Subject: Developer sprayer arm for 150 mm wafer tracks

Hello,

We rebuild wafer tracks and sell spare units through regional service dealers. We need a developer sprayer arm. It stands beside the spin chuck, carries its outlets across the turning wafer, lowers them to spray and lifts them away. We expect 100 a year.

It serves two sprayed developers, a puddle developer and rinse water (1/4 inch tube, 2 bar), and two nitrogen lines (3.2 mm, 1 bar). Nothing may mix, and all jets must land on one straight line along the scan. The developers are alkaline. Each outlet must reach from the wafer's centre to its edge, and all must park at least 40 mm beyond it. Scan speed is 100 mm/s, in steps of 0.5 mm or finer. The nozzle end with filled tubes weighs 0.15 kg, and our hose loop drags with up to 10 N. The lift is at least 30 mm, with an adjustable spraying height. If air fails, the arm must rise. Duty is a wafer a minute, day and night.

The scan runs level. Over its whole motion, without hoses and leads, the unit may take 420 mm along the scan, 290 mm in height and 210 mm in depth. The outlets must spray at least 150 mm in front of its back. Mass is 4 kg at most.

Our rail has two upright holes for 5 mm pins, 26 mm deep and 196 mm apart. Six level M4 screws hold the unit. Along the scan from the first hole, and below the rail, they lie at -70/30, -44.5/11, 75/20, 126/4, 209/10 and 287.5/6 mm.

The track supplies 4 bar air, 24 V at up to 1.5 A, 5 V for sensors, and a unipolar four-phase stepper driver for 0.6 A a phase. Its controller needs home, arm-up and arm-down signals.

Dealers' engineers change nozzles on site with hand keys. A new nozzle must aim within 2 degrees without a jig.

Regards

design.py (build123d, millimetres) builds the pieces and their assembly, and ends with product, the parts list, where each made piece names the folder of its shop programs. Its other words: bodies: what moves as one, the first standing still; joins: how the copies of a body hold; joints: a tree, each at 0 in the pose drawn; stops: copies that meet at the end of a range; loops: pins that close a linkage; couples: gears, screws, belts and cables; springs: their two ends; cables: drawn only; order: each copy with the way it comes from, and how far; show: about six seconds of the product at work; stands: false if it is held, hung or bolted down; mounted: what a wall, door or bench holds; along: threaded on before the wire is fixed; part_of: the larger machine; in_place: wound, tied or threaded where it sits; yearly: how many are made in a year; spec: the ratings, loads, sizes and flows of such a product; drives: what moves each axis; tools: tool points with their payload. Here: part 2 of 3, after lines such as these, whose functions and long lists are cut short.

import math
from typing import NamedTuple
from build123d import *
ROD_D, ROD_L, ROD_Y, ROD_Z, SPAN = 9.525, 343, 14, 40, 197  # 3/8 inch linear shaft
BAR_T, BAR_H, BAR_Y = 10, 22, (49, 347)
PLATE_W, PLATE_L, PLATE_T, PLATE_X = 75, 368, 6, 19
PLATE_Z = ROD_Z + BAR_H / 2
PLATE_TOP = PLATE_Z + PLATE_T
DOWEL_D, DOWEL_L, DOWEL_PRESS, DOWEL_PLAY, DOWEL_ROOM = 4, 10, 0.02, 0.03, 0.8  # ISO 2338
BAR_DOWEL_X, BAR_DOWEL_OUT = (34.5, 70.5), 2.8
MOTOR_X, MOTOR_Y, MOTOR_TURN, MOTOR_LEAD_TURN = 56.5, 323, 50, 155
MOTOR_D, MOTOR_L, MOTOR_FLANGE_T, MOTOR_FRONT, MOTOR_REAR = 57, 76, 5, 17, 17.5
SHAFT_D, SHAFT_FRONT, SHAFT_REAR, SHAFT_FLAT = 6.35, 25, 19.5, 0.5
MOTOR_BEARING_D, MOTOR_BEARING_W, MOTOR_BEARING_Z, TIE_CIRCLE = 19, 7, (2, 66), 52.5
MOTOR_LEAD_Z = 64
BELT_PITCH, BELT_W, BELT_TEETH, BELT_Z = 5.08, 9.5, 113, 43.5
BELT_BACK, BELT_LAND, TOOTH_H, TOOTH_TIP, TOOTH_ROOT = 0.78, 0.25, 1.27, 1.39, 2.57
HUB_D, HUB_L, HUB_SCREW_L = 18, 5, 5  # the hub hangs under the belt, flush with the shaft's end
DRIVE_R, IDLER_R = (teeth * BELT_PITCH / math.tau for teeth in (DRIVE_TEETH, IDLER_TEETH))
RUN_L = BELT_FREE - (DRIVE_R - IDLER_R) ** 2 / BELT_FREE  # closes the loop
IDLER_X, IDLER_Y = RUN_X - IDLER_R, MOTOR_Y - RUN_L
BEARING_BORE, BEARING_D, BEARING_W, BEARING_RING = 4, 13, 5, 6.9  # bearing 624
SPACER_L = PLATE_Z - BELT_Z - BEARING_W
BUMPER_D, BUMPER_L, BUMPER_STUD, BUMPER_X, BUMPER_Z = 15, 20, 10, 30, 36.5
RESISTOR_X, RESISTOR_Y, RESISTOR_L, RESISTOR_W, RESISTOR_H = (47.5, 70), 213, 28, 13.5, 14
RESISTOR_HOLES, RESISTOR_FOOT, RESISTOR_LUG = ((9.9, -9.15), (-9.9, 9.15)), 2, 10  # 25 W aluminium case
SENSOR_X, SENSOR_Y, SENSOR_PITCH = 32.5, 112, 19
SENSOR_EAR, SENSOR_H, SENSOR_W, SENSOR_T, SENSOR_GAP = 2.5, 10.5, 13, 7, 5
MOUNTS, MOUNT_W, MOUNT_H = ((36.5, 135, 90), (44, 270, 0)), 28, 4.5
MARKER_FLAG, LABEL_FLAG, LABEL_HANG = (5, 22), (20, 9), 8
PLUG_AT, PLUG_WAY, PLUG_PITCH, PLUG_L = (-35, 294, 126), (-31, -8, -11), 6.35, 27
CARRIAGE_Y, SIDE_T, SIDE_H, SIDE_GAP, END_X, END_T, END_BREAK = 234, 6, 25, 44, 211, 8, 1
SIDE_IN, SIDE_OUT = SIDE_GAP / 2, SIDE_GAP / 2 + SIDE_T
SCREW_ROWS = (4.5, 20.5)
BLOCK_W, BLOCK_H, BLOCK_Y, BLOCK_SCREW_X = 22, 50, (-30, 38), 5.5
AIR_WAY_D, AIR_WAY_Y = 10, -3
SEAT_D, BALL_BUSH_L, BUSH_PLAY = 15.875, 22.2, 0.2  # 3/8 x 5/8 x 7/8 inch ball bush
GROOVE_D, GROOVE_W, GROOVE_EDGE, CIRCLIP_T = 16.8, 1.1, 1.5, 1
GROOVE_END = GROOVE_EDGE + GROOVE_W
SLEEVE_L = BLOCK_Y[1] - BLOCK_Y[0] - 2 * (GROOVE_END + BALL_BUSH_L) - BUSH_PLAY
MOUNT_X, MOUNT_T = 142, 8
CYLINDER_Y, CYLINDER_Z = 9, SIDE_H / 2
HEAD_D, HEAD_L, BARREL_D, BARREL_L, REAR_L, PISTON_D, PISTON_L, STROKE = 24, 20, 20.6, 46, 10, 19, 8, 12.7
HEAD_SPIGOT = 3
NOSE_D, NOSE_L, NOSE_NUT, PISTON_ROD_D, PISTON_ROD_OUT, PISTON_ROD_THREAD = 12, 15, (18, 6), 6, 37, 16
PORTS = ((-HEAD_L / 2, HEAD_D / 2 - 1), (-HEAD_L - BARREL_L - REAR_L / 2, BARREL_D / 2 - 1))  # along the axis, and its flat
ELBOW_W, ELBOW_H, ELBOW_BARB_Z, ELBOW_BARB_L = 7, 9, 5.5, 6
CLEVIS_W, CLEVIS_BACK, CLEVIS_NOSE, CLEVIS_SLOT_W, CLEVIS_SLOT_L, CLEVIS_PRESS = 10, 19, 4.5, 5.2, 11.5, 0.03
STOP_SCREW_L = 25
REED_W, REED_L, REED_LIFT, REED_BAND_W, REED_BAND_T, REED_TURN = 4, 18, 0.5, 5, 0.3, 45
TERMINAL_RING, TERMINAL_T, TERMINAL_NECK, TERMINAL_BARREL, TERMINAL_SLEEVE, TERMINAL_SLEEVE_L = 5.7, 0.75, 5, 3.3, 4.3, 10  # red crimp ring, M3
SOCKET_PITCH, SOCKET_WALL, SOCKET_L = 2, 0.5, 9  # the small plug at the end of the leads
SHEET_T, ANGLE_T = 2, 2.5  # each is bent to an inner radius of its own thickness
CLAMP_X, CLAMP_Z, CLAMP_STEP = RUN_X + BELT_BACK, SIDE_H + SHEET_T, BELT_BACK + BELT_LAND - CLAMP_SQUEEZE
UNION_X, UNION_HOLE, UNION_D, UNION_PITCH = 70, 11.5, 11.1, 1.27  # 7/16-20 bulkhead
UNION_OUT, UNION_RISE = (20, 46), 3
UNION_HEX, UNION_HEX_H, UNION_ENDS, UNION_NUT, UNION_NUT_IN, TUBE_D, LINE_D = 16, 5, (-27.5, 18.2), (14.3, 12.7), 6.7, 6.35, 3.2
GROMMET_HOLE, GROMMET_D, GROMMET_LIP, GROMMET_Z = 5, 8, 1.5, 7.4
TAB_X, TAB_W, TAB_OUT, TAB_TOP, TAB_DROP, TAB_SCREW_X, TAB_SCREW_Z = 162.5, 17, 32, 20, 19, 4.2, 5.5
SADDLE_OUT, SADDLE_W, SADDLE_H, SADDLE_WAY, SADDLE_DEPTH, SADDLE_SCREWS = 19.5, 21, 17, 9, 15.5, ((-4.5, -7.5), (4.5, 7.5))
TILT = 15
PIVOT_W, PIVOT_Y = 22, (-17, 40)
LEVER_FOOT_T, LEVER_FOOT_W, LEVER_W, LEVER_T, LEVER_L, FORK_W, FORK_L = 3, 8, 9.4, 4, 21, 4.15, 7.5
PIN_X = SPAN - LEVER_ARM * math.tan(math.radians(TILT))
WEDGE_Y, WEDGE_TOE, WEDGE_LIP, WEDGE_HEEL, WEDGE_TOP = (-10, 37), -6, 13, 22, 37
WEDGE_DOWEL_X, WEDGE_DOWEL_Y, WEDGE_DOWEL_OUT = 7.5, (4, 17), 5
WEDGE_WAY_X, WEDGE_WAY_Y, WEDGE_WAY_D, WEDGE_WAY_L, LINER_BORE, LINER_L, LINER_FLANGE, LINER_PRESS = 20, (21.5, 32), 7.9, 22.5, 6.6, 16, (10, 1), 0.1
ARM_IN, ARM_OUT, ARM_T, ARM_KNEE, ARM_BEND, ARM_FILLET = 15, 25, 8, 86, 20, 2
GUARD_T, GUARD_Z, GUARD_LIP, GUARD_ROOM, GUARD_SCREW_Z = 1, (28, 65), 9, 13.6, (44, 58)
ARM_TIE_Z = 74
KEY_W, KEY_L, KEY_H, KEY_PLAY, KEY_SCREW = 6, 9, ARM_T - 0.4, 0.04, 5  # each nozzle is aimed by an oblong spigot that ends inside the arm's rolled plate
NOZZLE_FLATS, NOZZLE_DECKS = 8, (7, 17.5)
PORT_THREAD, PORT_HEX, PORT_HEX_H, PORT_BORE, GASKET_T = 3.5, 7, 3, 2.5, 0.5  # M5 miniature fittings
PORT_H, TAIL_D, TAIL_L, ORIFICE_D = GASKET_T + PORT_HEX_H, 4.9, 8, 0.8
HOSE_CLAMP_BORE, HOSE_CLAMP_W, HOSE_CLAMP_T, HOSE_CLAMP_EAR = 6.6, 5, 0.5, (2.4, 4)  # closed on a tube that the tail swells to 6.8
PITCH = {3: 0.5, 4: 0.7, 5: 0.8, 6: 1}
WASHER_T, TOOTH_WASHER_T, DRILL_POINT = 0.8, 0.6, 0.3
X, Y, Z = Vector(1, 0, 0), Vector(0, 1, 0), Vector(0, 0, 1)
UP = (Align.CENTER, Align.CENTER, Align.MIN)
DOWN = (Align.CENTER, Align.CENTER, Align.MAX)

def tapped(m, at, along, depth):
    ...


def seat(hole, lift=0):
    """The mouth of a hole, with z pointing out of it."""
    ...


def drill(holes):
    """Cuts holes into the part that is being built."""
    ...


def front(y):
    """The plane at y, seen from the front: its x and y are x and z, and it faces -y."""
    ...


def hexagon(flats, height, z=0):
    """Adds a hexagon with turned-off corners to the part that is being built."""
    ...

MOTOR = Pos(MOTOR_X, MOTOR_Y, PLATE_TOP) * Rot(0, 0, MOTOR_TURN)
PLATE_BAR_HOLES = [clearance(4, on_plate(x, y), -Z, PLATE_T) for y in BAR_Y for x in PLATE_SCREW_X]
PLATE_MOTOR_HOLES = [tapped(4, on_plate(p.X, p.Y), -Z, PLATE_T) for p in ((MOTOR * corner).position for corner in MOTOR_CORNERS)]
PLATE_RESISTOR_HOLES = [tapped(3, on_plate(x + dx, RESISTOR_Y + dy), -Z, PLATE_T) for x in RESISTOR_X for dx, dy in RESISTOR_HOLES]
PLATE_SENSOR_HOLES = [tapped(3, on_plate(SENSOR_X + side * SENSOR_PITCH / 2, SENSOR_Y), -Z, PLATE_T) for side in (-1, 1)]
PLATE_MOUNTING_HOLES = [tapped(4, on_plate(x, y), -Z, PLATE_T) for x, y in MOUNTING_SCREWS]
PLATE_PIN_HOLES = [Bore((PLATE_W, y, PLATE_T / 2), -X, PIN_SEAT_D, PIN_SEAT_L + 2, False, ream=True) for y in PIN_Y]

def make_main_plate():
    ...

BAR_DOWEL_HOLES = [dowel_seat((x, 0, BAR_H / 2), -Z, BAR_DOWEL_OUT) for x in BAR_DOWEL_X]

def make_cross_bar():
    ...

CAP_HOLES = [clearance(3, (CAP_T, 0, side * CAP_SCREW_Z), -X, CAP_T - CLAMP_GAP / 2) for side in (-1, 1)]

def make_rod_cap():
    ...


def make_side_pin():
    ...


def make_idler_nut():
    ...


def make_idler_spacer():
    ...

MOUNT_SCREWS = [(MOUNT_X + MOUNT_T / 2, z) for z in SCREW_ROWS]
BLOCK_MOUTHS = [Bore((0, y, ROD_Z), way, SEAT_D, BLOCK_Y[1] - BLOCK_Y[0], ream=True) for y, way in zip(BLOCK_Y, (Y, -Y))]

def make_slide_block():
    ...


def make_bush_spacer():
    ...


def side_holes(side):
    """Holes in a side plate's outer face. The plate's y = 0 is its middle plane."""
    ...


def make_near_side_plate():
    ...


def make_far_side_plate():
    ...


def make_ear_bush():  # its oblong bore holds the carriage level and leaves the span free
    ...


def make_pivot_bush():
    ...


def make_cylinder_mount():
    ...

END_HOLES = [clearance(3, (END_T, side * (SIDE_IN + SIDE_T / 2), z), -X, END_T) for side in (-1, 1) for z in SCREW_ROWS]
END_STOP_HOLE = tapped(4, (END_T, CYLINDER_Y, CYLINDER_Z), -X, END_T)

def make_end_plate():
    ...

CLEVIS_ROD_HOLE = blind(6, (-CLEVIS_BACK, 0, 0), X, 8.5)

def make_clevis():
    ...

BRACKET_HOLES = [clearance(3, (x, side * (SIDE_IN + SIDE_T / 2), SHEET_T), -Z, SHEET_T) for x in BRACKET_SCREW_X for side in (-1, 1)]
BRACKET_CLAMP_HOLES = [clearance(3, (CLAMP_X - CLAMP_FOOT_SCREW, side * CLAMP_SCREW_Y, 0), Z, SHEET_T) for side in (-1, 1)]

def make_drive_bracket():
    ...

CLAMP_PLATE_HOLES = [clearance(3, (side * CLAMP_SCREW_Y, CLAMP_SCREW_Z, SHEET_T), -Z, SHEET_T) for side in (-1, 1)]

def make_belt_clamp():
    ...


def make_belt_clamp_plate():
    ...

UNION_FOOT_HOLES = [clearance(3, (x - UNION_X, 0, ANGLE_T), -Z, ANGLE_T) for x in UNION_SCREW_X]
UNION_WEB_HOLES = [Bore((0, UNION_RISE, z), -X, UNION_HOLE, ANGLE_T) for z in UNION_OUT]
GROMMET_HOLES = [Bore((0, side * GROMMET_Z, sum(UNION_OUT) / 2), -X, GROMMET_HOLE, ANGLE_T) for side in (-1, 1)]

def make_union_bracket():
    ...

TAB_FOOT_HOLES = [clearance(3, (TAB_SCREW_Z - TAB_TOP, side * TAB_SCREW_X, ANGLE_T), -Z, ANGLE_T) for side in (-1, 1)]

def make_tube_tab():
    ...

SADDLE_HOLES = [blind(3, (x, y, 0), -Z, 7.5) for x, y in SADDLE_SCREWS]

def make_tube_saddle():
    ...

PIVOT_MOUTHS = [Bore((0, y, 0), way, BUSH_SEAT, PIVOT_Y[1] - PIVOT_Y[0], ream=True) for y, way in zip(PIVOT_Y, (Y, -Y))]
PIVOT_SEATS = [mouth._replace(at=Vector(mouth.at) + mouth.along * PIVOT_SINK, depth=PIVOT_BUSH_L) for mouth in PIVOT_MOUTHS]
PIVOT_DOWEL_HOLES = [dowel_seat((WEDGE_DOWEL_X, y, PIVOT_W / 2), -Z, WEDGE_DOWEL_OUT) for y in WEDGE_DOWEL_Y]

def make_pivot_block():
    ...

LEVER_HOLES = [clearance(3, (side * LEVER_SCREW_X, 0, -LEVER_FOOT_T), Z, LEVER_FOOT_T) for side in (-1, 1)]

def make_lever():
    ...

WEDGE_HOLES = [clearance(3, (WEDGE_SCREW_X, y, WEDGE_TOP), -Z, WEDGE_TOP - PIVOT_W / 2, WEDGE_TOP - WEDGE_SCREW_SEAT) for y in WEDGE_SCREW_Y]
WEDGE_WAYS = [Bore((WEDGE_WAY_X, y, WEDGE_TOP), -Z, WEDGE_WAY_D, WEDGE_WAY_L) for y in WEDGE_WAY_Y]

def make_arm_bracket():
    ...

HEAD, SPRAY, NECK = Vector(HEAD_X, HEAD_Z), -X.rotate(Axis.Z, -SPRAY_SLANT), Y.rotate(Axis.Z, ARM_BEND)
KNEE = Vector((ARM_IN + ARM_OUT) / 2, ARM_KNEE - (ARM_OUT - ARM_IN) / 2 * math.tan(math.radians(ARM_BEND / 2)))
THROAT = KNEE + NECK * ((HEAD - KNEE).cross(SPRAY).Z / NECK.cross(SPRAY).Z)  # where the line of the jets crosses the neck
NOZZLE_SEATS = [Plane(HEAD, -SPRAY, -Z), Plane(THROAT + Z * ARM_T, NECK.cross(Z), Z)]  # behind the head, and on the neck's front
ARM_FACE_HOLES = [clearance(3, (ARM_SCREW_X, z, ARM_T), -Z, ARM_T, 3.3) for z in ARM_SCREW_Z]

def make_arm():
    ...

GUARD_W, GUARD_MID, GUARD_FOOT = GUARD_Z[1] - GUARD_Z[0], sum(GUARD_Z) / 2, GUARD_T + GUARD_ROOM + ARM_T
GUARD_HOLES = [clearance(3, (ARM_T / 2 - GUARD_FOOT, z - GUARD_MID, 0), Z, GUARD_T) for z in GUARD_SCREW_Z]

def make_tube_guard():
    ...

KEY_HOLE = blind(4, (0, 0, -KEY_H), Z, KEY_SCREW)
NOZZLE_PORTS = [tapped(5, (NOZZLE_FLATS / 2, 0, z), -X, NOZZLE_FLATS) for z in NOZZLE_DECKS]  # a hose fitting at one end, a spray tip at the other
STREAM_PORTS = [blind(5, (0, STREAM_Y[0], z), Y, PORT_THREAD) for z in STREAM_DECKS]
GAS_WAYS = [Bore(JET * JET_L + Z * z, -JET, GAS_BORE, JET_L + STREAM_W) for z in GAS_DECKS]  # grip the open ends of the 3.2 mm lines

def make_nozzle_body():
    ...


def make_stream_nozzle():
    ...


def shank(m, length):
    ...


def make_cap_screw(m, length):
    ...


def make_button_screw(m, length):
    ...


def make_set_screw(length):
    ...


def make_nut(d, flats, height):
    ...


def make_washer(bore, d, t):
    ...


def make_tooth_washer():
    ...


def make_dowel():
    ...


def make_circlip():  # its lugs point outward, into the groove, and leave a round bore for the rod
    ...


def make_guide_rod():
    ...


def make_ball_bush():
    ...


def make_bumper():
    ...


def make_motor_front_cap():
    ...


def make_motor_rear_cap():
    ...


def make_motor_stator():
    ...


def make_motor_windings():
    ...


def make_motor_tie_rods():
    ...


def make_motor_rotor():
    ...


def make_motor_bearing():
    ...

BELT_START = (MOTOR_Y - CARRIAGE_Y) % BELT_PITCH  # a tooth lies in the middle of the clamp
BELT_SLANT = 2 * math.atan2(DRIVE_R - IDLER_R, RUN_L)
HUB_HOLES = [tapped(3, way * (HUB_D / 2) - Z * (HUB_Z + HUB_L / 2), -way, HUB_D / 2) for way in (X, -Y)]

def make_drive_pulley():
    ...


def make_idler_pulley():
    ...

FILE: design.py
def on_belt(s, h):
    """The point s along the loop, from the drive pulley down the right run, and h outside the pitch line."""
    s %= BELT_TEETH * BELT_PITCH
    idler, idler_wrap = Vector(DRIVE_R - IDLER_R, -RUN_L), IDLER_R * (math.pi - BELT_SLANT)
    if s < RUN_L:
        return Vector(DRIVE_R + h, -s)
    if s < 2 * RUN_L + idler_wrap:
        turn = -min(s - RUN_L, idler_wrap) / IDLER_R
        out = Vector(math.cos(turn), math.sin(turn))
        return idler + out * (IDLER_R + h) + out.cross(Z) * max(s - RUN_L - idler_wrap, 0)
    turn = (BELT_TEETH * BELT_PITCH - s) / DRIVE_R
    return Vector(math.cos(turn), math.sin(turn)) * (DRIVE_R + h)


def make_timing_belt():
    tooth = ((-TOOTH_ROOT / 2, 0), (-TOOTH_TIP / 2, TOOTH_H), (TOOTH_TIP / 2, TOOTH_H), (TOOTH_ROOT / 2, 0), (BELT_PITCH / 2, 0))
    with BuildPart() as belt:
        with BuildSketch(Plane.XY.offset(-BELT_W / 2)):
            wrap = IDLER_R * (math.pi - BELT_SLANT)
            a, b, c, d, e, f = (on_belt(s, BELT_BACK) for s in (0, RUN_L, RUN_L + wrap / 2, RUN_L + wrap, 2 * RUN_L + wrap, -DRIVE_R))
            with BuildLine():
                Line(a, b)
                ThreePointArc(b, c, d)
                Line(d, e)
                ThreePointArc(e, f, a)
            make_face()
            Polygon(*[on_belt(BELT_START + k * BELT_PITCH + s, -BELT_LAND - depth) for k in range(BELT_TEETH) for s, depth in tooth][::-1], align=None, mode=Mode.SUBTRACT)
        extrude(amount=BELT_W)
    return belt.part


def make_bearing_inner():
    return make_washer(BEARING_BORE, BEARING_RING, BEARING_W)


def make_bearing_outer():
    with BuildPart() as ring:
        Cylinder(BEARING_D / 2, BEARING_W, align=UP)
        Hole(BEARING_RING / 2 + 0.05)
        with Locations((0, 0, 0), (0, 0, BEARING_W)):  # the shields lie inside the rings
            Cylinder(BEARING_D / 2 - 1.2, 0.6, mode=Mode.SUBTRACT)
    return ring.part


# Bought: the air cylinder, along z from its shoulder, with its ports toward -y

CHAMBER = -HEAD_L - BARREL_L
PORT_HOLES = [tapped(5, (0, -flat, z), Y, 4) for z, flat in PORTS]


def cylinder_port(port):
    with Locations(seat(port)):
        Cylinder(ELBOW_W * 0.75, 3, align=UP, mode=Mode.SUBTRACT)
        Cylinder(1, -port.at[1], align=DOWN, mode=Mode.SUBTRACT)
    drill([port])


def make_cylinder_head():
    with BuildPart() as head:
        Cylinder(HEAD_D / 2, HEAD_L, align=DOWN)
        chamfer(head.edges().filter_by(GeomType.CIRCLE), 0.6)
        shank_length = -CHAMBER - PISTON_L - STROKE
        Cylinder(PISTON_D / 2, HEAD_L + HEAD_SPIGOT, align=DOWN)  # the barrel is rolled onto this spigot
        Cylinder(PISTON_ROD_D / 2 + 2.5, shank_length, align=DOWN)  # stop tube
        Cylinder(NOSE_D / 2, NOSE_L, align=UP)
        chamfer(head.edges().sort_by(Axis.Z)[-1], 0.6)
        Hole(PISTON_ROD_D / 2 + 0.03)
        with Locations((0, 0, PORTS[0][0] + 1)):  # air passes along the rod
            Cylinder(PISTON_ROD_D / 2 + 1, shank_length, align=DOWN, mode=Mode.SUBTRACT)
        cylinder_port(PORT_HOLES[0])
    return head.part


def make_cylinder_barrel():
    with BuildPart() as barrel:
        with Locations((0, 0, -HEAD_L)):
            Cylinder(BARREL_D / 2, BARREL_L + REAR_L, align=DOWN)
            chamfer(barrel.edges().sort_by(Axis.Z)[0], 0.6)
            Cylinder(BARREL_D / 2 + 0.7, HEAD_SPIGOT, align=DOWN)
            Cylinder(PISTON_D / 2, BARREL_L, align=DOWN, mode=Mode.SUBTRACT)
            Cylinder(2, -HEAD_L - PORTS[1][0] + 1, align=DOWN, mode=Mode.SUBTRACT)
        cylinder_port(PORT_HOLES[1])
    return barrel.part


def make_cylinder_rod():
    with BuildPart() as rod:
        with Locations((0, 0, CHAMBER)):
            Cylinder(PISTON_D / 2 - 0.03, PISTON_L, align=UP)  # piston
            Cylinder(PISTON_ROD_D / 2, PISTON_ROD_OUT - CHAMBER, align=UP)
        chamfer(rod.edges().sort_by(Axis.Z)[-1], 0.6)
        with Locations(*[(side * PISTON_ROD_D, 0, PISTON_ROD_OUT - PISTON_ROD_THREAD - 2.5) for side in (-1, 1)]):  # spanner flats
            Box(PISTON_ROD_D + 1, PISTON_ROD_D, 4, mode=Mode.SUBTRACT)
    return rod.part


def make_cylinder_spring():  # the envelope of 6.5 coils of 1.2 wire, 63 long when free and 35 as fitted
    return make_washer(PISTON_D - 5, PISTON_D - 2.6, BARREL_L - PISTON_L - HEAD_SPIGOT)


def make_reed_switch():  # on its band, about the barrel's axis
    with BuildPart() as switch:
        Cylinder(BARREL_D / 2 + REED_BAND_T, REED_BAND_W)
        Box(BARREL_D / 2 + REED_LIFT, REED_W, REED_BAND_W, align=(Align.MIN, Align.CENTER, Align.CENTER))
        with Locations((BARREL_D / 2 + REED_LIFT, 0, 0)):
            Box(REED_W, REED_W, REED_L, align=(Align.MIN, Align.CENTER, Align.CENTER))
        Hole(BARREL_D / 2)
    return switch.part


# Bought: fittings

def barb(plane, d, length, bore):
    """Adds a hose tail along the plane's z."""
    with Locations(plane):
        Cylinder(d / 2 - 0.3, length, align=UP)
        with Locations((0, 0, length)):
            Cone(d / 2, d / 2 - 0.3, 3, align=DOWN)
        Cylinder(bore / 2, length, align=UP, mode=Mode.SUBTRACT)


def make_air_elbow():
    with BuildPart() as elbow:
        Box(ELBOW_W, ELBOW_W, ELBOW_H, align=UP)
        chamfer(elbow.edges().filter_by(Axis.Z), 0.8)
        shank(5, 3.5)
        barb(Plane((0, 0, ELBOW_BARB_Z), z_dir=X), 2.6, ELBOW_W / 2 + ELBOW_BARB_L, 1.2)
        with Locations((0, 0, ELBOW_BARB_Z + 1)):
            Cylinder(1, 2 * ELBOW_H, align=DOWN, mode=Mode.SUBTRACT)
    return elbow.part


def port_end():
    """Adds the thread, the captive gasket and the hexagon of an M5 fitting."""
    shank(5, PORT_THREAD)
    Cylinder(PORT_HEX / 2 - 0.1, GASKET_T, align=UP)
    hexagon(PORT_HEX, PORT_HEX_H, GASKET_T)


def make_hose_fitting():
    with BuildPart() as fitting:
        port_end()
        for k in range(2):
            barb(Plane.XY.offset(PORT_H + k * TAIL_L / 2), TAIL_D, TAIL_L / 2, PORT_BORE)
        Hole(PORT_BORE / 2)
    return fitting.part


def make_hose_clamp():
    with BuildPart() as clamp:
        with BuildSketch():
            Circle(HOSE_CLAMP_BORE / 2 + HOSE_CLAMP_T)
            with Locations((HOSE_CLAMP_BORE / 2 + HOSE_CLAMP_EAR[0] / 2, 0)):  # the ear, pinched shut
                RectangleRounded(*HOSE_CLAMP_EAR, 2 * HOSE_CLAMP_T)
                RectangleRounded(*[size - 2 * HOSE_CLAMP_T for size in HOSE_CLAMP_EAR], HOSE_CLAMP_T, mode=Mode.SUBTRACT)
            Circle(HOSE_CLAMP_BORE / 2, mode=Mode.SUBTRACT)
        extrude(amount=HOSE_CLAMP_W / 2, both=True)
    return clamp.part


def make_spray_tip():
    with BuildPart() as tip:
        port_end()
        with Locations((0, 0, PORT_H - 1)):
            Cylinder(PORT_BORE / 2, PORT_H + PORT_THREAD, align=DOWN, mode=Mode.SUBTRACT)
        Hole(ORIFICE_D / 2)
    return tip.part


def make_grommet():
    with BuildPart() as grommet:
        with Locations((0, 0, 0), (0, 0, -ANGLE_T - GROMMET_LIP)):
            Cylinder(GROMMET_D / 2, GROMMET_LIP, align=UP)
        fillet(grommet.edges().filter_by(GeomType.CIRCLE), 0.5)
        Cylinder(GROMMET_HOLE / 2, ANGLE_T, align=DOWN)
        Hole(LINE_D / 2)
    return grommet.part


def make_tube_bush():
    with BuildPart() as bush:
        Cylinder(LINER_FLANGE[0] / 2, LINER_FLANGE[1], align=UP)
        Cylinder((WEDGE_WAY_D + LINER_PRESS) / 2, LINER_L, align=DOWN)
        chamfer(bush.edges().sort_by(Axis.Z)[0], 0.3)
        Hole(LINER_BORE / 2)
    return bush.part


def make_union_body():
    with BuildPart() as body:
        with Locations((0, 0, UNION_ENDS[0])):
            Cylinder(UNION_D / 2, UNION_ENDS[1] - UNION_ENDS[0], align=UP)
        chamfer(body.edges().filter_by(GeomType.CIRCLE), 0.7)
        hexagon(UNION_HEX, UNION_HEX_H)
        Hole(2.4)
        with Locations(*[(0, 0, z) for z in UNION_ENDS]):  # sockets for quarter-inch tube
            Cylinder(TUBE_D / 2 + 0.05, 16, mode=Mode.SUBTRACT)
    return body.part


def make_union_nut():
    flats, height = UNION_NUT
    with BuildPart() as nut:
        hexagon(flats, height - 2)
        Cylinder(flats / 2 - 1, height, align=UP)
        chamfer(nut.edges().sort_by(Axis.Z)[-1], 1)
        Cylinder(UNION_D / 2, UNION_NUT_IN + 1.5, align=UP, mode=Mode.SUBTRACT)
        Hole(TUBE_D / 2 + 0.05)
    return nut.part


# Bought: electrical parts

def make_resistor_case():
    with BuildPart() as case:
        with BuildSketch(front(-RESISTOR_L / 2)):
            Rectangle(RESISTOR_W, RESISTOR_H, align=(Align.CENTER, Align.MIN))
            with Locations((0, RESISTOR_H)):  # cooling fins
                with GridLocations(2.5, 0, 5, 1):
                    Rectangle(1.3, 3.2, mode=Mode.SUBTRACT)
            with Locations((0, RESISTOR_H / 2)):
                with GridLocations(RESISTOR_W, 2.5, 2, 3):
                    Rectangle(2.4, 1.3, mode=Mode.SUBTRACT)
                Circle(4.6, mode=Mode.SUBTRACT)
        extrude(amount=-RESISTOR_L)
        with BuildSketch():
            with Locations(*RESISTOR_HOLES):
                Rectangle(8, RESISTOR_L - 2 * RESISTOR_HOLES[1][1])
                Circle(1.6, mode=Mode.SUBTRACT)
        extrude(amount=RESISTOR_FOOT)
    return case.part


def make_resistor_core():
    with BuildPart() as core:
        with Locations(Location((0, 0, RESISTOR_H / 2), (90, 0, 0))):
            Cylinder(4.6, RESISTOR_L + 2)
            fillet(core.edges().filter_by(GeomType.CIRCLE), 0.9)
            Cylinder(1.5, RESISTOR_L + 2 * RESISTOR_LUG)  # sleeved solder lugs
    return core.part


def make_home_sensor():
    with BuildPart() as sensor:
        with BuildSketch():
            SlotOverall(SENSOR_PITCH + SENSOR_T, SENSOR_T)
            with GridLocations(SENSOR_PITCH, 0, 2, 1):
                Circle(1.6, mode=Mode.SUBTRACT)
        extrude(amount=-SENSOR_EAR)
        Box(SENSOR_W, SENSOR_T, SENSOR_H, align=DOWN)
        with Locations((0, 0, -SENSOR_EAR)):
            Box(SENSOR_GAP, SENSOR_T, SENSOR_H, align=DOWN, mode=Mode.SUBTRACT)
    return sensor.part


def make_plug():
    with BuildPart() as plug:
        Box(20, 20, PLUG_L, align=UP)
        with Locations((0, 0, PLUG_L - 4)):
            Box(23, 23, 4, align=UP)
        Box(22, 22, 9, align=UP)
        with BuildSketch(Plane.XZ):  # two latches
            Polygon((11, 3), (14.5, 6), (14.5, 9), (12, 9), (11.8, 20), (10, 20), align=None)
            mirror(about=Plane.YZ)
        extrude(amount=3, both=True)
        with Locations((0, 0, 9)):  # a rib on each side keys it
            Box(5, 23, 10, align=UP)
        with GridLocations(PLUG_PITCH, PLUG_PITCH, 3, 3):
            Cylinder(2.2, 6, align=UP, mode=Mode.SUBTRACT)
            with Locations((0, 0, PLUG_L)):
                Hole(2.2, 10)
                Cylinder(1, 10, align=DOWN)
    return plug.part


def make_ring_terminal():
    with BuildPart() as terminal:
        with BuildSketch():
            Circle(TERMINAL_RING / 2)
            Rectangle(TERMINAL_NECK - 0.2, 2.8, align=(Align.MIN, Align.CENTER))
            Circle(1.6, mode=Mode.SUBTRACT)
        extrude(amount=TERMINAL_T)
        with BuildSketch(Plane.YZ.offset(TERMINAL_NECK - 0.8)):
            with Locations((0, TERMINAL_BARREL / 2)):
                Circle(TERMINAL_BARREL / 2)
                Circle(TERMINAL_BARREL / 2 - TERMINAL_T, mode=Mode.SUBTRACT)
        extrude(amount=4.8)
    return terminal.part


def make_terminal_sleeve():
    with BuildPart() as sleeve:
        with BuildSketch(Plane.YZ.offset(TERMINAL_NECK)):
            with Locations((0, TERMINAL_BARREL / 2)):
                Circle(TERMINAL_SLEEVE / 2)
                Circle(TERMINAL_BARREL / 2 + 0.03, mode=Mode.SUBTRACT)
        extrude(amount=TERMINAL_SLEEVE_L)
    return sleeve.part


def make_switch_plug():
    with BuildPart() as plug:
        Box(3 * SOCKET_PITCH + 2 * SOCKET_WALL, 2 * SOCKET_PITCH + 2 * SOCKET_WALL, SOCKET_L, align=UP)
        with Locations((0, SOCKET_PITCH + SOCKET_WALL, SOCKET_L)):  # its key
            Box(SOCKET_PITCH, 2 * SOCKET_WALL, SOCKET_L / 2, align=DOWN)
        with Locations((0, 0, SOCKET_L)):
            with GridLocations(SOCKET_PITCH, SOCKET_PITCH, 3, 2):
                Box(SOCKET_PITCH / 2, SOCKET_PITCH / 2, SOCKET_L / 2, align=DOWN, mode=Mode.SUBTRACT)
    return plug.part


def make_tie_mount():
    with BuildPart() as mount:
        with BuildSketch():
            RectangleRounded(MOUNT_W, MOUNT_W, 1.5)
        extrude(amount=1.5)
        with BuildSketch(Plane.XY.offset(1.5)):
            Rectangle(MOUNT_W - 2, MOUNT_W - 2)
        with BuildSketch(Plane.XY.offset(MOUNT_H)):
            Rectangle(MOUNT_W / 2, MOUNT_W / 2)
        loft()
        with Locations((0, 0, 1)):  # the tie runs in this channel, under the bridge
            Box(MOUNT_W / 2, 4, MOUNT_H, align=UP, mode=Mode.SUBTRACT)
        with Locations((0, 0, MOUNT_H)):
            Box(3, 4, 1.4, align=DOWN)
    return mount.part


def make_cable_tie(bundle):
    """Closed round a bundle along z, with its head toward +x."""
    with BuildPart() as tie:
        Cylinder(bundle / 2 + 1, 2.5)
        with Locations((bundle / 2 + 2.2, 0, 0)):
            Box(3.6, 4.6, 4.4)
        fillet(tie.edges().filter_by(Axis.Z).group_by(Axis.X)[-1], 0.8)
        Hole(bundle / 2)
    return tie.part


def make_marker_tie(bundle, flag, hang=0):
    """Closed round a bundle along z, with its flag toward +x."""
    with BuildPart() as tie:
        Cylinder(bundle / 2 + 1, 2.5)
        with Locations((bundle / 2 + 0.05, -hang, 0)):
            Box(0.9, *flag, align=(Align.MIN, Align.CENTER, Align.CENTER))
        with Locations((0, -bundle / 2 - 2.2, 0)):
            Box(4.6, 3.6, 4.4)
        Hole(bundle / 2)
    return tie.part


def make_arm_tie():
    """Closed round the arm and the tubes on its front, so that the stream nozzle feels none of their flexing. Its y = 0 is the arm's back."""
    across, deep = ARM_OUT - ARM_IN, ARM_T + 2 * TUBE_TIE
    with BuildPart() as tie:
        with BuildSketch(mode=Mode.PRIVATE) as bundle:
            Rectangle(across, deep, align=(Align.CENTER, Align.MAX))
            fillet(bundle.vertices().group_by(Axis.Y)[0], TUBE_TIE / 2 - 1)
        with BuildSketch():
            offset(bundle.sketch, amount=1)
            add(bundle.sketch, mode=Mode.SUBTRACT)
        extrude(amount=1.25, both=True)
        with Locations((-across / 2 + 2.5, -deep - 2.2, 0)):
            Box(4.6, 3.6, 4.4)
    return tie.part


# Where the pieces lie

PLATE = Pos(PLATE_X, 0, PLATE_Z)
BARS = [Pos(0, y, ROD_Z) for y in BAR_Y]
CAPS = [bar * end for bar in BARS for end in (Rot(0, 0, 180), Pos(SPAN, 0, 0))]
ALONG_Y = Rot(-90, 0, 0)
DRIVE = Pos(MOTOR_X, MOTOR_Y, BELT_Z)
IDLER = Pos(IDLER_X, IDLER_Y, BELT_Z)
RESISTORS = [Pos(x, RESISTOR_Y, PLATE_TOP) for x in RESISTOR_X]
TIE_MOUNTS = [Pos(x, y, PLATE_TOP) * Rot(0, 0, turn) for x, y, turn in MOUNTS]
PLUG = Location(Plane(PLUG_AT, Vector(PLUG_WAY).cross(Vector(0, 1, -0.5)), PLUG_WAY))
CARRIAGE = Pos(0, CARRIAGE_Y, 0)
SIDES = {side: CARRIAGE * Pos(0, side * (SIDE_IN + SIDE_T / 2), 0) for side in (-1, 1)}
END = CARRIAGE * Pos(END_X, 0, 0)
BRACKET = CARRIAGE * Pos(0, 0, SIDE_H)
CYLINDER = CARRIAGE * Pos(MOUNT_X, CYLINDER_Y, CYLINDER_Z) * Rot(0, 90, 0)
ELBOWS = [CYLINDER * Location(Plane(port.at, -Z, -Y)) for port in PORT_HOLES]
REEDS = [CYLINDER * Pos(0, 0, CHAMBER + PISTON_L / 2 + out) * Rot(0, 0, side * REED_TURN) for out, side in ((0, -1), (SPAN - PIN_X, 1))]  # arm up, arm down
CLAMP = CARRIAGE * Pos(CLAMP_X, 0, CLAMP_Z)
CLAMP_PLATE = CLAMP * Location(Plane.YZ)
CLEVIS = CARRIAGE * Pos(PIN_X, CYLINDER_Y, CYLINDER_Z)
UNION_BRACKETS = [CARRIAGE * Pos(UNION_X, side * SIDE_OUT, CYLINDER_Z) * Rot(-90 * side, 0, 0) for side in (-1, 1)]
UNIONS = [bracket * Pos(hole.at) * Rot(0, 90, 0) * Rot(0, 0, 30) for bracket in UNION_BRACKETS for hole in UNION_WEB_HOLES]
TAB = CARRIAGE * Location(Plane((TAB_X, SIDE_OUT, TAB_TOP), Z, Y))
SADDLE = CARRIAGE * Pos(TAB_X, SIDE_OUT + SADDLE_OUT, TAB_TOP - ANGLE_T)
TERMINAL = CARRIAGE * Location(Plane((MOUNT_SCREWS[0][0], -SIDE_OUT - TOOTH_WASHER_T, SCREW_ROWS[0]), (-1, 0, 0.25), -Y))
PIVOT = CARRIAGE * Pos(SPAN, 0, ROD_Z) * Rot(0, TILT, 0)
LEVER = PIVOT * Pos(0, CYLINDER_Y, -PIVOT_W / 2)
ARM = PIVOT * Pos(0, WEDGE_Y[0] + ARM_T, 0) * Rot(90, 0, 0)
GUARD = PIVOT * Location(Plane((ARM_OUT + GUARD_T, WEDGE_Y[0] - GUARD_ROOM - GUARD_T, GUARD_MID), -Y, -X))
NOZZLE, STREAM = (ARM * Location(plane) for plane in NOZZLE_SEATS)
TIPS = [NOZZLE * seat(port, -NOZZLE_FLATS) * Rot(180, 0, 0) for port in NOZZLE_PORTS]
FITTINGS = ([STREAM * Location(Plane(port.at, X, -port.along)) for port in STREAM_PORTS]
            + [NOZZLE * Location(Plane(port.at, Y, -port.along)) for port in NOZZLE_PORTS])


def point(frame, *xyz):
    return tuple((frame * Pos(*xyz)).position)


def way(frame, *xyz):
    return tuple((frame * Pos(*xyz)).position - frame.position)


# Wires and tubes. A way is a list of (body, point); the strands of a bundle lie side by side along it.

def on(body, *points):
    return [(body, Vector(p)) for p in points]


def on_arm(*points):
    return on("arm", *[point(PIVOT, *p) for p in points])


def heading(path, k):
    before, here, after = (path[min(max(i, 0), len(path) - 1)][1] for i in (k - 1, k, k + 1))
    return sum((step / step.length ** 2 for step in (here - before, after - here) if step.length), Vector()).normalized()


def strand(path, k, count, radius, across=Y):
    """The k-th of count strands round a way."""
    laid = []
    for i, (body, p) in enumerate(path):
        u = heading(path, i).cross(across).normalized()
        laid.append((body, p + (u * math.cos(k * math.tau / count) + u.cross(heading(path, i)) * math.sin(k * math.tau / count)) * radius))
    return laid


def cable(d, finish, path):
    return {"d": d, "finish": finish, "through": [[body, list(p), list(heading(path, k))] for k, (body, p) in enumerate(path)]}


def tie_on(path, k, head=Z):
    along = heading(path, k)
    return Location(Plane(path[k][1], along.cross(head).cross(along), along))


def into_plug(k):
    x, y = (k // 3 - 1) * PLUG_PITCH, (k % 3 - 1) * PLUG_PITCH
    return on("frame", point(PLUG, x * 0.8, y * 0.8, -6), point(PLUG, x, y, 0), point(PLUG, x, y, 5))


def lug(resistor, end):
    return on("frame", *[point(resistor, 0, end * (RESISTOR_L / 2 + RESISTOR_LUG + out), RESISTOR_H / 2) for out in (0, 4)])


def through_mount(mount, across, up):
    return on("frame", *[point(mount, across, along, MOUNT_H + up) for along in (-4, 4)])


def into_union(union, end):
    return on("carriage", *[point(union, 0, 0, UNION_ENDS[end > 0] + end * out) for out in (-7, 12)])


def onto_tail(fitting):
    return [point(fitting, 0, 0, PORT_H + out) for out in (TAIL_L, 0)]


def behind_arm(k):
    """The k-th rear tube: through its bush, which takes the flexing, then free behind the arm and in one wide bend to its fitting"""
    y, deck = WEDGE_WAY_Y[k], WEDGE_Y[0] + ARM_T + NOZZLE_DECKS[k]
    return (on_arm((WEDGE_WAY_X + 1, y + 2.5, 8), (WEDGE_WAY_X, y, WEDGE_TOP - LINER_L), (WEDGE_WAY_X, y, WEDGE_TOP),
                   (WEDGE_WAY_X + 1.5, y - 3, 53), (WEDGE_WAY_X + 2.5, deck + 1.5, 85), (16.5, deck, 110)) + on("arm", *onto_tail(FITTINGS[2 + k])))


def up_arm(k):
    """The k-th front tube, from the tie over the knee to its fitting."""
    tail = onto_tail(FITTINGS[k])
    neck = Vector(point(ARM, *THROAT - NECK * NECK_RUN))
    return on_arm((TUBE_X, TIED_Y[k], ARM_TIE_Z)) + on("arm", (neck.X, tail[0][1] * 0.6 + (CARRIAGE_Y + TIED_Y[k]) * 0.4, neck.Z), *tail)


def into_gas_way(hole):
    """A thin line's end: up the neck's outer edge, round a bend and through the stream nozzle."""
    z = hole.at.Z
    return on("arm", point(STREAM, 6, -26, z - 3), point(STREAM, 7.8, -14, z - 0.5), *[point(STREAM, *hole.at + hole.along * depth) for depth in (hole.depth - 1, -0.5)])


def from_reed(reed):
    return on("carriage", *[point(reed, BARREL_D / 2 + REED_LIFT + REED_W / 2, 0, -REED_L / 2 - out) for out in (0, 16)])


def into_switch_plug(k):
    return on("carriage", *[point(SWITCH_PLUG, (k - 1) * SOCKET_PITCH, 0, z) for z in (-2, 0.5)])


WIRE_D, FEED_D, REED_LEAD_D, WIRE_TIE, LINE_TIE, TUBE_TIE = 1.5, 1.8, 2, 6.4, 6.2, 6
LEAD_OUT = MOTOR * Rot(0, 0, MOTOR_LEAD_TURN) * Pos(0, 0, MOTOR_LEAD_Z)
MOTOR_LEADS = on("frame", point(LEAD_OUT, 23, 0, 0), point(LEAD_OUT, 32, 0, 0), (20, 304, 115))
PHASE_LOOP = on("frame", (9, 297, 110), (0, 292, 103), (-2, 293, 93), (5, 299, 87), (13, 305, 94))
TRUNK = on("frame", (10, 306, 110), (2, 305, 125), (-7, 302, 138), (-19, 298, 135))
RISER = on("frame", (22, 288, 67), (14, 297, 74), (13, 303, 88))
TAP_DROP = on("frame", (22, 296, 110), (34, 288, 105), (44, 284, 96), (45, 280, 86), (41, 277, 74), (38, 262, 68), (33, 240, 66), (31, 221, 64), (35, 198, 62))
SENSOR_RUN = on("frame", (45, 146, 64), (43, 163, 63), (33, 195, 62), (25, 222, 63), (21, 238, 65), (22, 254, 65), (26, 274, 66))
AIR_TAIL = on("carriage", (20, CARRIAGE_Y + AIR_WAY_Y, CYLINDER_Z), (-16, CARRIAGE_Y + AIR_WAY_Y, CYLINDER_Z), (-41, 234, 10), (-56, 234, 11), (-73, 234, 18), (-88, 234, 36),
              (-98, 234, 60), (-103, 234, 76), (-103, 234, 100), (-102, 234, 111))
SWITCH_PLUG = Pos(AIR_TAIL[-1][1] + Vector(0, 4.6, -2))
TUBE_X, LINE_X, NECK_RUN = ARM_IN + TUBE_D / 2 + 0.1, ARM_OUT - LINE_D / 2 - 0.1, 28
TIED_Y = [WEDGE_Y[0] - (k + 0.5) * TUBE_D for k in range(2)]
LINE_Y = CARRIAGE_Y - SIDE_OUT - sum(UNION_OUT) / 2

PHASES = [strand(MOTOR_LEADS + PHASE_LOOP + TRUNK, k, 6, 1.6) + into_plug(k) for k in range(4)]
CENTRE_TAPS = [strand(MOTOR_LEADS, 4 + k, 6, 1.6) + strand(TAP_DROP, k, 2, 0.9, X) + on("frame", *loop) + lug(RESISTORS[k], -1)[::-1]
               for k, loop in enumerate((((50, 178, 59), (68, 172, 59), (64, 158, 59), (52, 150, 59), (43, 157, 60), (45, 171, 62)), ((45, 181, 61.5), (56, 172, 62), (66, 172, 63))))]
FEEDS = [lug(RESISTORS[k], 1) + on("frame", (46 + 8 * k, 254, 64)) + through_mount(TIE_MOUNTS[1], 1.8 * k - 0.9, 1) + on("frame", (37, 283 + 2 * k, 66 + k))
         + strand(RISER, k, 5, 1.4) + strand(TRUNK, 4 + k, 6, 1.6) + into_plug(4 + k) for k in range(2)]
SENSOR_WIRES = [on("frame", (SENSOR_X - 4.5, SENSOR_Y + SENSOR_T / 2, 47.5 - 1.6 * k), (SENSOR_X - 6, SENSOR_Y + 9, 47 - 1.6 * k), (20, 126 + k, 48 - 1.4 * k), (15, 130 + 1.6 * k, 54), (20, 132 + 1.6 * k, 61))
                + through_mount(TIE_MOUNTS[0], 1.6 * (k - 1), 1)[::-1] + strand(SENSOR_RUN, k, 3, 0.9, Z) + strand(RISER, 2 + k, 5, 1.4) + strand(TRUNK, k, 3, 0.5) + into_plug(6 + k) for k in range(3)]
EARTH = (on("carriage", *[point(TERMINAL, x, 0, TERMINAL_BARREL / 2) for x in (7, 20)], (112, 202, 9), (96, 201, 11), (81, 201, 22), (68, 201, 26.8), (40, 200, 24), (10, 199, 14), (-16, 204, 9), (-34, 214, 10), (-47, 228, 10))
         + strand(AIR_TAIL[3:-2], 1, 7, 3.1) + into_switch_plug(0))
REED_LEADS = [from_reed(reed) + strand(AIR_TAIL[:-2], 1 + 2 * k, 4, 2.1) + into_switch_plug(1 + k) for k, reed in enumerate(REEDS[::-1])]
AIR_LINES = [on("carriage", *[point(elbow, ELBOW_W / 2 + out, 0, ELBOW_BARB_Z) for out in (1, ELBOW_BARB_L + 8)], *detour) + strand(AIR_TAIL, k, 2, 1.7, Y)
             for k, (elbow, detour) in enumerate(zip(ELBOWS, (((85, 219, 12.5), (55, 219, 12)), ())))]
TUBES = [into_union(UNIONS[0], 1) + on("carriage", (124, 183, 15), (150, 179, 15), (174, 180, 16), (196, 191, 20), (212, 210, 33)) + on_arm((TUBE_X, TIED_Y[0], 20), (TUBE_X, TIED_Y[0], 40)) + up_arm(0),
         into_union(UNIONS[1], 1) + on("carriage", (132, 165, 13), (168, 171, 9), (190, 177, 11), (209, 192, 24), (217, 208, 43)) + on_arm((TUBE_X, TIED_Y[1], 26), (TUBE_X, TIED_Y[1], 40)) + up_arm(1),
         into_union(UNIONS[2], 1) + on("carriage", *[point(SADDLE, side * TAB_W / 2, 1, TUBE_D / 2 + 0.3 - SADDLE_DEPTH) for side in (-1, 1)], (191, 279.5, 9), (206, 272.5, 17.5)) + behind_arm(0),
         into_union(UNIONS[3], 1) + on("carriage", (125, 308, 11), (158, 314.5, 9.5), (184, 309, 7.5), (211.5, 284.5, 19.5)) + behind_arm(1)]
TUBE_TAILS = [into_union(union, -1) + on("carriage", *tail) for union, tail in zip(UNIONS, (((-30, 205, 18), (-96, 208, 30)), ((-32, 176, 14), (-93, 192, 12.5)),
                                                                                           ((-10, 277, 10), (-48, 270, 10), (-82, 265, 8)), ((-5, 303, 11), (-35, 298, 12.5))))]
GAS_LINES = [on("carriage", (-98, 199 + 2 * k, 22 - 3 * k), (-88, 201 + 2 * k, 21 - 3 * k), (-30, 198, 24 - 12 * k), (20, LINE_Y + 1, z), (UNION_X - 12, LINE_Y, z), (UNION_X + 12, LINE_Y, z), *run)
             + on_arm((LINE_X, TIED_Y[k], 24), (LINE_X, TIED_Y[k], 50), (LINE_X, TIED_Y[k], ARM_TIE_Z)) + into_gas_way(GAS_WAYS[k])
             for k, (z, run) in enumerate(((CYLINDER_Z + GROMMET_Z, ((98, 174, 19), (122, 177, 12), (144, 183, 9), (166, 189, 12), (186, 196, 16), (205, 201, 22), (217, 211, 32))),
                                           (CYLINDER_Z - GROMMET_Z, ((110, 175, 6), (150, 179, 7), (190, 185, 8), (215, 197, 21)))))]

WIRE_TIES = [tie_on(MOTOR_LEADS + PHASE_LOOP, 2), tie_on(MOTOR_LEADS + PHASE_LOOP, 4, -X + Z), tie_on(TRUNK, 1, X), tie_on(TAP_DROP, 3, -X), tie_on(SENSOR_RUN, 4)]
MOUNT_TIES = [mount * Location(Plane((0, 0, 1.1 + WIRE_TIE / 2 + 1), Z, Y)) for mount in TIE_MOUNTS]
LINE_TIES = [tie_on(AIR_TAIL, k, head) for k, head in ((2, -Y), (3, -Y), (5, -Y), (7, -X), (8, X))] + [tie_on([(body, (a + b) / 2) for (body, a), (_, b) in zip(*GAS_LINES)], 1, -Y)]
TUBE_TIES = [tie_on(TUBES[0], 2), tie_on(TUBES[1], 4, X - Z), tie_on(TUBES[3], 2)]
LABEL, LINE_MARKER = tie_on(TRUNK, 2, -Y), tie_on(GAS_LINES[0], 10)


if __name__ == "__main__":
    main_plate, cross_bar, rod_cap, guide_rod, side_pin = make_main_plate(), make_cross_bar(), make_rod_cap(), make_guide_rod(), make_side_pin()
    m3x8, m3x10, m3x12, m3x16 = (make_cap_screw(3, length) for length in (8, 10, 12, 16))
    m4x10, m4x12, m4x16 = (make_cap_screw(4, length) for length in (10, 12, 16))
    button8, button16, nozzle_screw, washer = make_button_screw(3, 8), make_button_screw(3, 16), make_button_screw(4, 6), make_washer(4.3, 9, WASHER_T)
    circlip, ball_bush, ear_bush, pivot_bush, bumper = make_circlip(), make_ball_bush(), make_ear_bush(), make_pivot_bush(), make_bumper()
    bearing_inner, bearing_outer, motor_bearing = make_bearing_inner(), make_bearing_outer(), make_motor_bearing()
    resistor_case, resistor_core, tie_mount = make_resistor_case(), make_resistor_core(), make_tie_mount()
    union_bracket, union_body, union_nut, union_lock_nut = make_union_bracket(), make_union_body(), make_union_nut(), make_nut(UNION_D, UNION_HEX, UNION_HEX_H)
    air_elbow, grommet, tube_bush, dowel, reed_switch = make_air_elbow(), make_grommet(), make_tube_bush(), make_dowel(), make_reed_switch()
    hose_fitting, hose_clamp, spray_tip = make_hose_fitting(), make_hose_clamp(), make_spray_tip()
    wire_tie, line_tie, tube_tie = make_cable_tie(WIRE_TIE), make_cable_tie(LINE_TIE), make_marker_tie(TUBE_TIE, MARKER_FLAG)

    washers = ([PLATE * seat(hole) for hole in PLATE_BAR_HOLES] + [PLATE * seat(hole, MOTOR_FLANGE_T) for hole in PLATE_MOTOR_HOLES]
               + [PLATE * seat(hole, -PLATE_T) * Rot(180, 0, 0) for hole in PLATE_MOUNTING_HOLES] + [place * seat(KEY_HOLE, ARM_T - KEY_H) for place in (NOZZLE, STREAM)])
    on_washers = [place * Pos(0, 0, WASHER_T) for place in washers]
    assembly = Compound(children=[
        PLATE * main_plate,  # Main plate-1
        *[place * cross_bar for place in BARS],  # Cross bar
        *[place * seat(hole, BAR_DOWEL_OUT - DOWEL_L) * dowel for place in BARS for hole in BAR_DOWEL_HOLES],  # Bar dowel
        *[place * rod_cap for place in CAPS],  # Rod cap
        *[place * seat(hole) * button16 for place in CAPS for hole in CAP_HOLES],  # Rod cap screw
        *[Pos(x, ROD_Y, ROD_Z) * ALONG_Y * guide_rod for x in (0, SPAN)],  # Guide rod
        *[PLATE * seat(hole) * side_pin for hole in PLATE_PIN_HOLES],  # Side pin
        *[place * washer for place in washers],  # Washer
        *[place * m4x16 for place in on_washers[:4]],  # Plate screw
        *[place * m4x12 for place in on_washers[4:8]],  # Motor screw
        *[place * m4x10 for place in on_washers[8:10]],  # Mounting screw
        *[bar * Pos(BUMPER_X, side * BAR_T / 2, BUMPER_Z - ROD_Z) * Rot(-90 * side, 0, 0) * bumper for bar, side in zip(BARS, (1, -1))],  # Bumper
        MOTOR * make_motor_front_cap(),  # Motor front cap-1
        MOTOR * make_motor_stator(),  # Motor stator-1
        MOTOR * make_motor_windings(),  # Motor windings-1
        MOTOR * make_motor_rear_cap(),  # Motor rear cap-1
        MOTOR * make_motor_tie_rods(),  # Motor tie rods-1
        *[MOTOR * Pos(0, 0, z) * motor_bearing for z in MOTOR_BEARING_Z],  # Motor bearing
        Pos(MOTOR_X, MOTOR_Y, PLATE_TOP) * make_motor_rotor(),  # Motor rotor-1
        DRIVE * make_drive_pulley(),  # Drive pulley-1
        *[DRIVE * seat(hole, HUB_SCREW_L - (HUB_D - SHAFT_D) / 2 - flat) * make_set_screw(HUB_SCREW_L) for hole, flat in zip(HUB_HOLES, (SHAFT_FLAT, 0))],  # Pulley screw with thread lock
        DRIVE * make_timing_belt(),  # Timing belt-1
        IDLER * make_idler_pulley(),  # Idler pulley-1
        *[IDLER * Pos(0, 0, z) * bearing_inner for z in (-BEARING_W, 0)],  # Idler bearing inner
        *[IDLER * Pos(0, 0, z) * bearing_outer for z in (-BEARING_W, 0)],  # Idler bearing outer
        IDLER * Pos(0, 0, BEARING_W + SPACER_L) * Rot(180, 0, 0) * make_idler_spacer(),  # Idler spacer-1
        IDLER * Pos(0, 0, -BEARING_W) * Rot(180, 0, 0) * make_cap_screw(4, 30),  # Idler screw-1
        Pos(IDLER_X, IDLER_Y, PLATE_TOP) * make_idler_nut(),  # Idler nut-1
        *[place * resistor_case for place in RESISTORS],  # Resistor case
        *[place * resistor_core for place in RESISTORS],  # Resistor core
        *[PLATE * seat(hole, RESISTOR_FOOT) * m3x8 for hole in PLATE_RESISTOR_HOLES],  # Resistor screw
        Pos(SENSOR_X, SENSOR_Y, PLATE_Z) * make_home_sensor(),  # Home sensor-1
        *[PLATE * seat(hole, -PLATE_T - SENSOR_EAR) * Rot(180, 0, 0) * m3x8 for hole in PLATE_SENSOR_HOLES],  # Sensor screw
        *[place * tie_mount for place in TIE_MOUNTS],  # Tie mount
        *[place * wire_tie for place in MOUNT_TIES + WIRE_TIES],  # Wire tie
        PLUG * make_plug(),  # Plug-1
        LABEL * make_marker_tie(WIRE_TIE, LABEL_FLAG, LABEL_HANG),  # Harness label-1
        CARRIAGE * make_slide_block(),  # Slide block-1
        *[CARRIAGE * seat(mouth, -GROOVE_END - BALL_BUSH_L - BUSH_PLAY / 2) * ball_bush for mouth in BLOCK_MOUTHS],  # Ball bush
        CARRIAGE * Pos(0, (sum(BLOCK_Y) - SLEEVE_L) / 2, ROD_Z) * ALONG_Y * make_bush_spacer(),  # Bush spacer-1
        *[frame * seat(mouth, -GROOVE_EDGE - CIRCLIP_T - 0.05) * circlip for frame, mouths in ((CARRIAGE, BLOCK_MOUTHS), (PIVOT, PIVOT_MOUTHS)) for mouth in mouths],  # Circlip
        SIDES[-1] * make_near_side_plate(),  # Near side plate-1
        SIDES[1] * make_far_side_plate(),  # Far side plate-1
        *[SIDES[side] * seat(hole, (TOOTH_WASHER_T + TERMINAL_T) * (side < 0 and k == 2)) * m3x12 for side in (-1, 1) for k, hole in enumerate(side_holes(side)[:4])],  # Side plate screw
        TERMINAL * Pos(0, 0, -TOOTH_WASHER_T) * make_tooth_washer(),  # Earth washer-1
        TERMINAL * make_ring_terminal(),  # Earth terminal-1
        TERMINAL * make_terminal_sleeve(),  # Terminal sleeve-1
        SWITCH_PLUG * make_switch_plug(),  # Switch plug-1
        *[SIDES[1] * Pos(SPAN, side * SIDE_T / 2, ROD_Z) * Rot(-90 * side, 0, 0) * ear_bush for side in (-1, 1)],  # Ear bush
        CARRIAGE * Pos(MOUNT_X, 0, 0) * make_cylinder_mount(),  # Cylinder mount-1
        CYLINDER * make_cylinder_head(),  # Cylinder head-1
        CYLINDER * make_cylinder_barrel(),  # Cylinder barrel-1
        CYLINDER * make_cylinder_rod(),  # Cylinder rod-1
        CYLINDER * Pos(0, 0, CHAMBER + PISTON_L) * make_cylinder_spring(),  # Cylinder spring-1
        CYLINDER * Pos(0, 0, MOUNT_T) * make_nut(NOSE_D, *NOSE_NUT),  # Nose nut-1
        *[place * air_elbow for place in ELBOWS],  # Air elbow
        *[place * reed_switch for place in REEDS],  # Reed switch
        CLEVIS * make_clevis(),  # Clevis-1
        CLEVIS * Pos(0, -CLEVIS_W / 2, 0) * ALONG_Y * dowel,  # Clevis pin-1
        CLEVIS * seat(CLEVIS_ROD_HOLE) * make_nut(6, 10, 3),  # Jam nut-1
        END * make_end_plate(),  # End plate-1
        *[END * seat(hole) * button16 for hole in END_HOLES],  # End plate screw
        CARRIAGE * Pos(SPAN + LEVER_W / 2 + STOP_SCREW_L, CYLINDER_Y, CYLINDER_Z) * Rot(0, 90, 0) * make_cap_screw(4, STOP_SCREW_L),  # Stop screw-1
        END * seat(END_STOP_HOLE) * make_nut(4, 7, 3.2),  # Stop nut-1
        BRACKET * make_drive_bracket(),  # Drive bracket-1
        *[BRACKET * seat(hole) * button8 for hole in BRACKET_HOLES],  # Drive bracket screw with thread lock
        CLAMP * make_belt_clamp(),  # Belt clamp-1
        CLAMP_PLATE * make_belt_clamp_plate(),  # Belt clamp plate-1
        *[place * m3x8 for place in [CLAMP_PLATE * seat(hole) for hole in CLAMP_PLATE_HOLES] + [BRACKET * seat(hole) for hole in BRACKET_CLAMP_HOLES]],  # Belt clamp screw with thread lock
        *[place * union_bracket for place in UNION_BRACKETS],  # Union bracket
        *[place * seat(hole) * button8 for place in UNION_BRACKETS for hole in UNION_FOOT_HOLES],  # Union bracket screw
        *[place * union_body for place in UNIONS],  # Union body
        *[place * Pos(0, 0, -ANGLE_T - UNION_HEX_H) * union_lock_nut for place in UNIONS],  # Union lock nut
        *[place * Pos(0, 0, z - side * UNION_NUT_IN) * Rot(90 - 90 * side, 0, 0) * union_nut for place in UNIONS for z, side in zip(UNION_ENDS, (-1, 1))],  # Union nut
        *[UNION_BRACKETS[0] * seat(hole) * grommet for hole in GROMMET_HOLES],  # Grommet
        TAB * make_tube_tab(),  # Tube tab-1
        *[TAB * seat(hole) * button8 for hole in TAB_FOOT_HOLES],  # Tube tab screw
        SADDLE * make_tube_saddle(),  # Tube saddle-1
        *[SADDLE * seat(hole, ANGLE_T) * m3x10 for hole in SADDLE_HOLES],  # Saddle screw
        *[place * line_tie for place in LINE_TIES],  # Line tie
        *[place * tube_tie for place in TUBE_TIES],  # Tube tie
        LINE_MARKER * make_marker_tie(LINE_D - 0.2, MARKER_FLAG),  # Line marker-1
        PIVOT * make_pivot_block(),  # Pivot block-1
        *[PIVOT * seat(hole) * pivot_bush for hole in PIVOT_SEATS],  # Pivot bush
        LEVER * make_lever(),  # Lever-1
        *[LEVER * seat(hole) * m3x8 for hole in LEVER_HOLES],  # Lever screw with thread lock
        *[PIVOT * seat(hole, WEDGE_DOWEL_OUT - DOWEL_L) * dowel for hole in PIVOT_DOWEL_HOLES],  # Arm dowel
        PIVOT * make_arm_bracket(),  # Arm bracket-1
        *[PIVOT * seat(hole, -hole.sink[1]) * m3x16 for hole in WEDGE_HOLES],  # Arm bracket screw
        *[PIVOT * seat(hole) * tube_bush for hole in WEDGE_WAYS],  # Tube bush
        ARM * make_arm(),  # Arm-1
        *[ARM * seat(hole, -hole.sink[1]) * m3x12 for hole in ARM_FACE_HOLES],  # Arm screw
        GUARD * make_tube_guard(),  # Tube guard-1
        *[GUARD * seat(hole) * button8 for hole in GUARD_HOLES],  # Guard screw
        PIVOT * Pos(KNEE.X, WEDGE_Y[0] + ARM_T, ARM_TIE_Z) * make_arm_tie(),  # Arm tie-1
        NOZZLE * make_nozzle_body(),  # Nozzle body-1
        STREAM * make_stream_nozzle(),  # Stream nozzle-1
        *[place * nozzle_screw for place in on_washers[10:]],  # Nozzle screw with thread lock
        *[place * spray_tip for place in TIPS],  # Spray tip
        *[place * hose_fitting for place in FITTINGS],  # Hose fitting
        *[place * Pos(0, 0, PORT_H + TAIL_L / 2) * hose_clamp for place in FITTINGS],  # Hose clamp
    ])


# The product

def copies(name, *numbers):
    """copies("Pin", 3) is Pin-1 to Pin-3; with two numbers, from the one to the other."""
    return [f"{name}-{k}" for k in range(numbers[0] if len(numbers) > 1 else 1, numbers[-1] + 1)]


def made(name, material, finish, **more):
    return {name: {"folder": name.lower().replace(" ", "_"), "material": material, "finish": finish, **more}}


def standard(size, *names):
    return {name: {"bought": size, "finish": "stainless steel"} for name in names}


def bought(name, what, material, finish, grams, **more):
    return {name: {"bought": what, "material": material, "finish": finish, "grams": grams, **more}}


def thread(male, d, start, end, pitch=None):
    start, end = ((0, 0, p) if isinstance(p, (int, float)) else tuple(p) for p in (start, end))
    return {"male": male, "d": d, "pitch": pitch or PITCH[d], "from": start, "to": end}


def put(names, source, travel=30):
    return {"put": [names] if isinstance(names, str) else names, "from": tuple(source), "travel": travel}


ALUMINIUM, BRONZE, STEEL = "aluminium 6061-T6", "#a07f4e anodised aluminium", "stainless steel"
STEPPER = "NEMA 23 hybrid stepper motor, round 57 x 76, double shaft 6.35, 1.8 degrees, 0.88 N m, six leads, 12 V 0.6 A"
AIR_CYLINDER = "round air cylinder 19 x 12.7, 113 N at 4 bar, double acting, magnetic piston, nose M12x1, return spring of 22 N retracted and 32 N extended"
PULLEY = "timing pulley XL, 5.08 mm pitch, 18 teeth, 9.5 mm belt, bore 6.35"
RESISTOR = "wirewound power resistor 20 ohm 25 W, aluminium case"
RING_TERMINAL = "crimp ring terminal M3, red, 0.5-1.5 mm2"
TIE, MARKER_TIE = "cable tie 2.5 x 100, nylon, 80 N", "marker tie 2.5 x 100 with a flag, nylon"
MOTOR_CASE = ["Motor front cap-1", "Motor stator-1", "Motor windings-1", "Motor rear cap-1", "Motor tie rods-1", *copies("Motor bearing", 2)]
ARM_X, ARM_Z = Vector(way(PIVOT, 1, 0, 0)), Vector(way(PIVOT, 0, 0, 1))

product = {
    "name": "Developer sprayer arm of a wafer track",
    "yearly": 100,
    "pieces": {
        **made("Main plate", ALUMINIUM, BRONZE), **made("Cross bar", ALUMINIUM, BRONZE), **made("Rod cap", ALUMINIUM, BRONZE),
        **made("Side pin", "stainless steel 420", STEEL),
        **made("Idler nut", "stainless steel 303", STEEL), **made("Idler spacer", "stainless steel 303", STEEL),
        **made("Slide block", ALUMINIUM, BRONZE), **made("Bush spacer", "acetal (POM)", "black plastic"),
        **made("Near side plate", ALUMINIUM, BRONZE), **made("Far side plate", ALUMINIUM, BRONZE),
        **made("Ear bush", "acetal (POM)", "black plastic"),
        # A push at the nozzle cocks the pivot block if its bushes' friction passes 0.19; they are of carbon-filled PTFE (0.1)
        **made("Pivot bush", "PTFE", "black plastic"),
        **made("Cylinder mount", ALUMINIUM, BRONZE), **made("Clevis", "stainless steel 303", STEEL),
        **made("End plate", ALUMINIUM, BRONZE, threads=[thread(False, 4, END_STOP_HOLE.at, Vector(END_STOP_HOLE.at) - X * END_T)]),
        **made("Drive bracket", "stainless steel 304", STEEL), **made("Belt clamp", ALUMINIUM, "anodised aluminium"), **made("Belt clamp plate", "stainless steel 304", STEEL),
        **made("Union bracket", "stainless steel 304", STEEL), **made("Tube tab", "stainless steel 304", STEEL),
        **made("Tube saddle", "acetal (POM)", "white plastic"),
        **made("Pivot block", ALUMINIUM, "anodised aluminium"), **made("Lever", "stainless steel 420", STEEL),
        **made("Arm bracket", ALUMINIUM, "anodised aluminium"), **made("Arm", "stainless steel 316", STEEL),
        **made("Tube guard", "stainless steel 304", STEEL), **made("Nozzle body", "stainless steel 316", STEEL), **made("Stream nozzle", "stainless steel 316", STEEL),
        **standard("ISO7380 M3x16", "Rod cap screw", "End plate screw"),
        **standard("ISO7380 M3x8", "Drive bracket screw with thread lock", "Union bracket screw", "Tube tab screw", "Guard screw"),
        **standard("ISO4762 M3x8", "Resistor screw", "Sensor screw", "Belt clamp screw with thread lock", "Lever screw with thread lock"),
        **standard("ISO4762 M3x10", "Saddle screw"), **standard("ISO4762 M3x12", "Side plate screw", "Arm screw"), **standard("ISO4762 M3x16", "Arm bracket screw"),
        **standard("ISO4762 M4x10", "Mounting screw"), **standard("ISO4762 M4x12", "Motor screw"), **standard("ISO4762 M4x16", "Plate screw"),
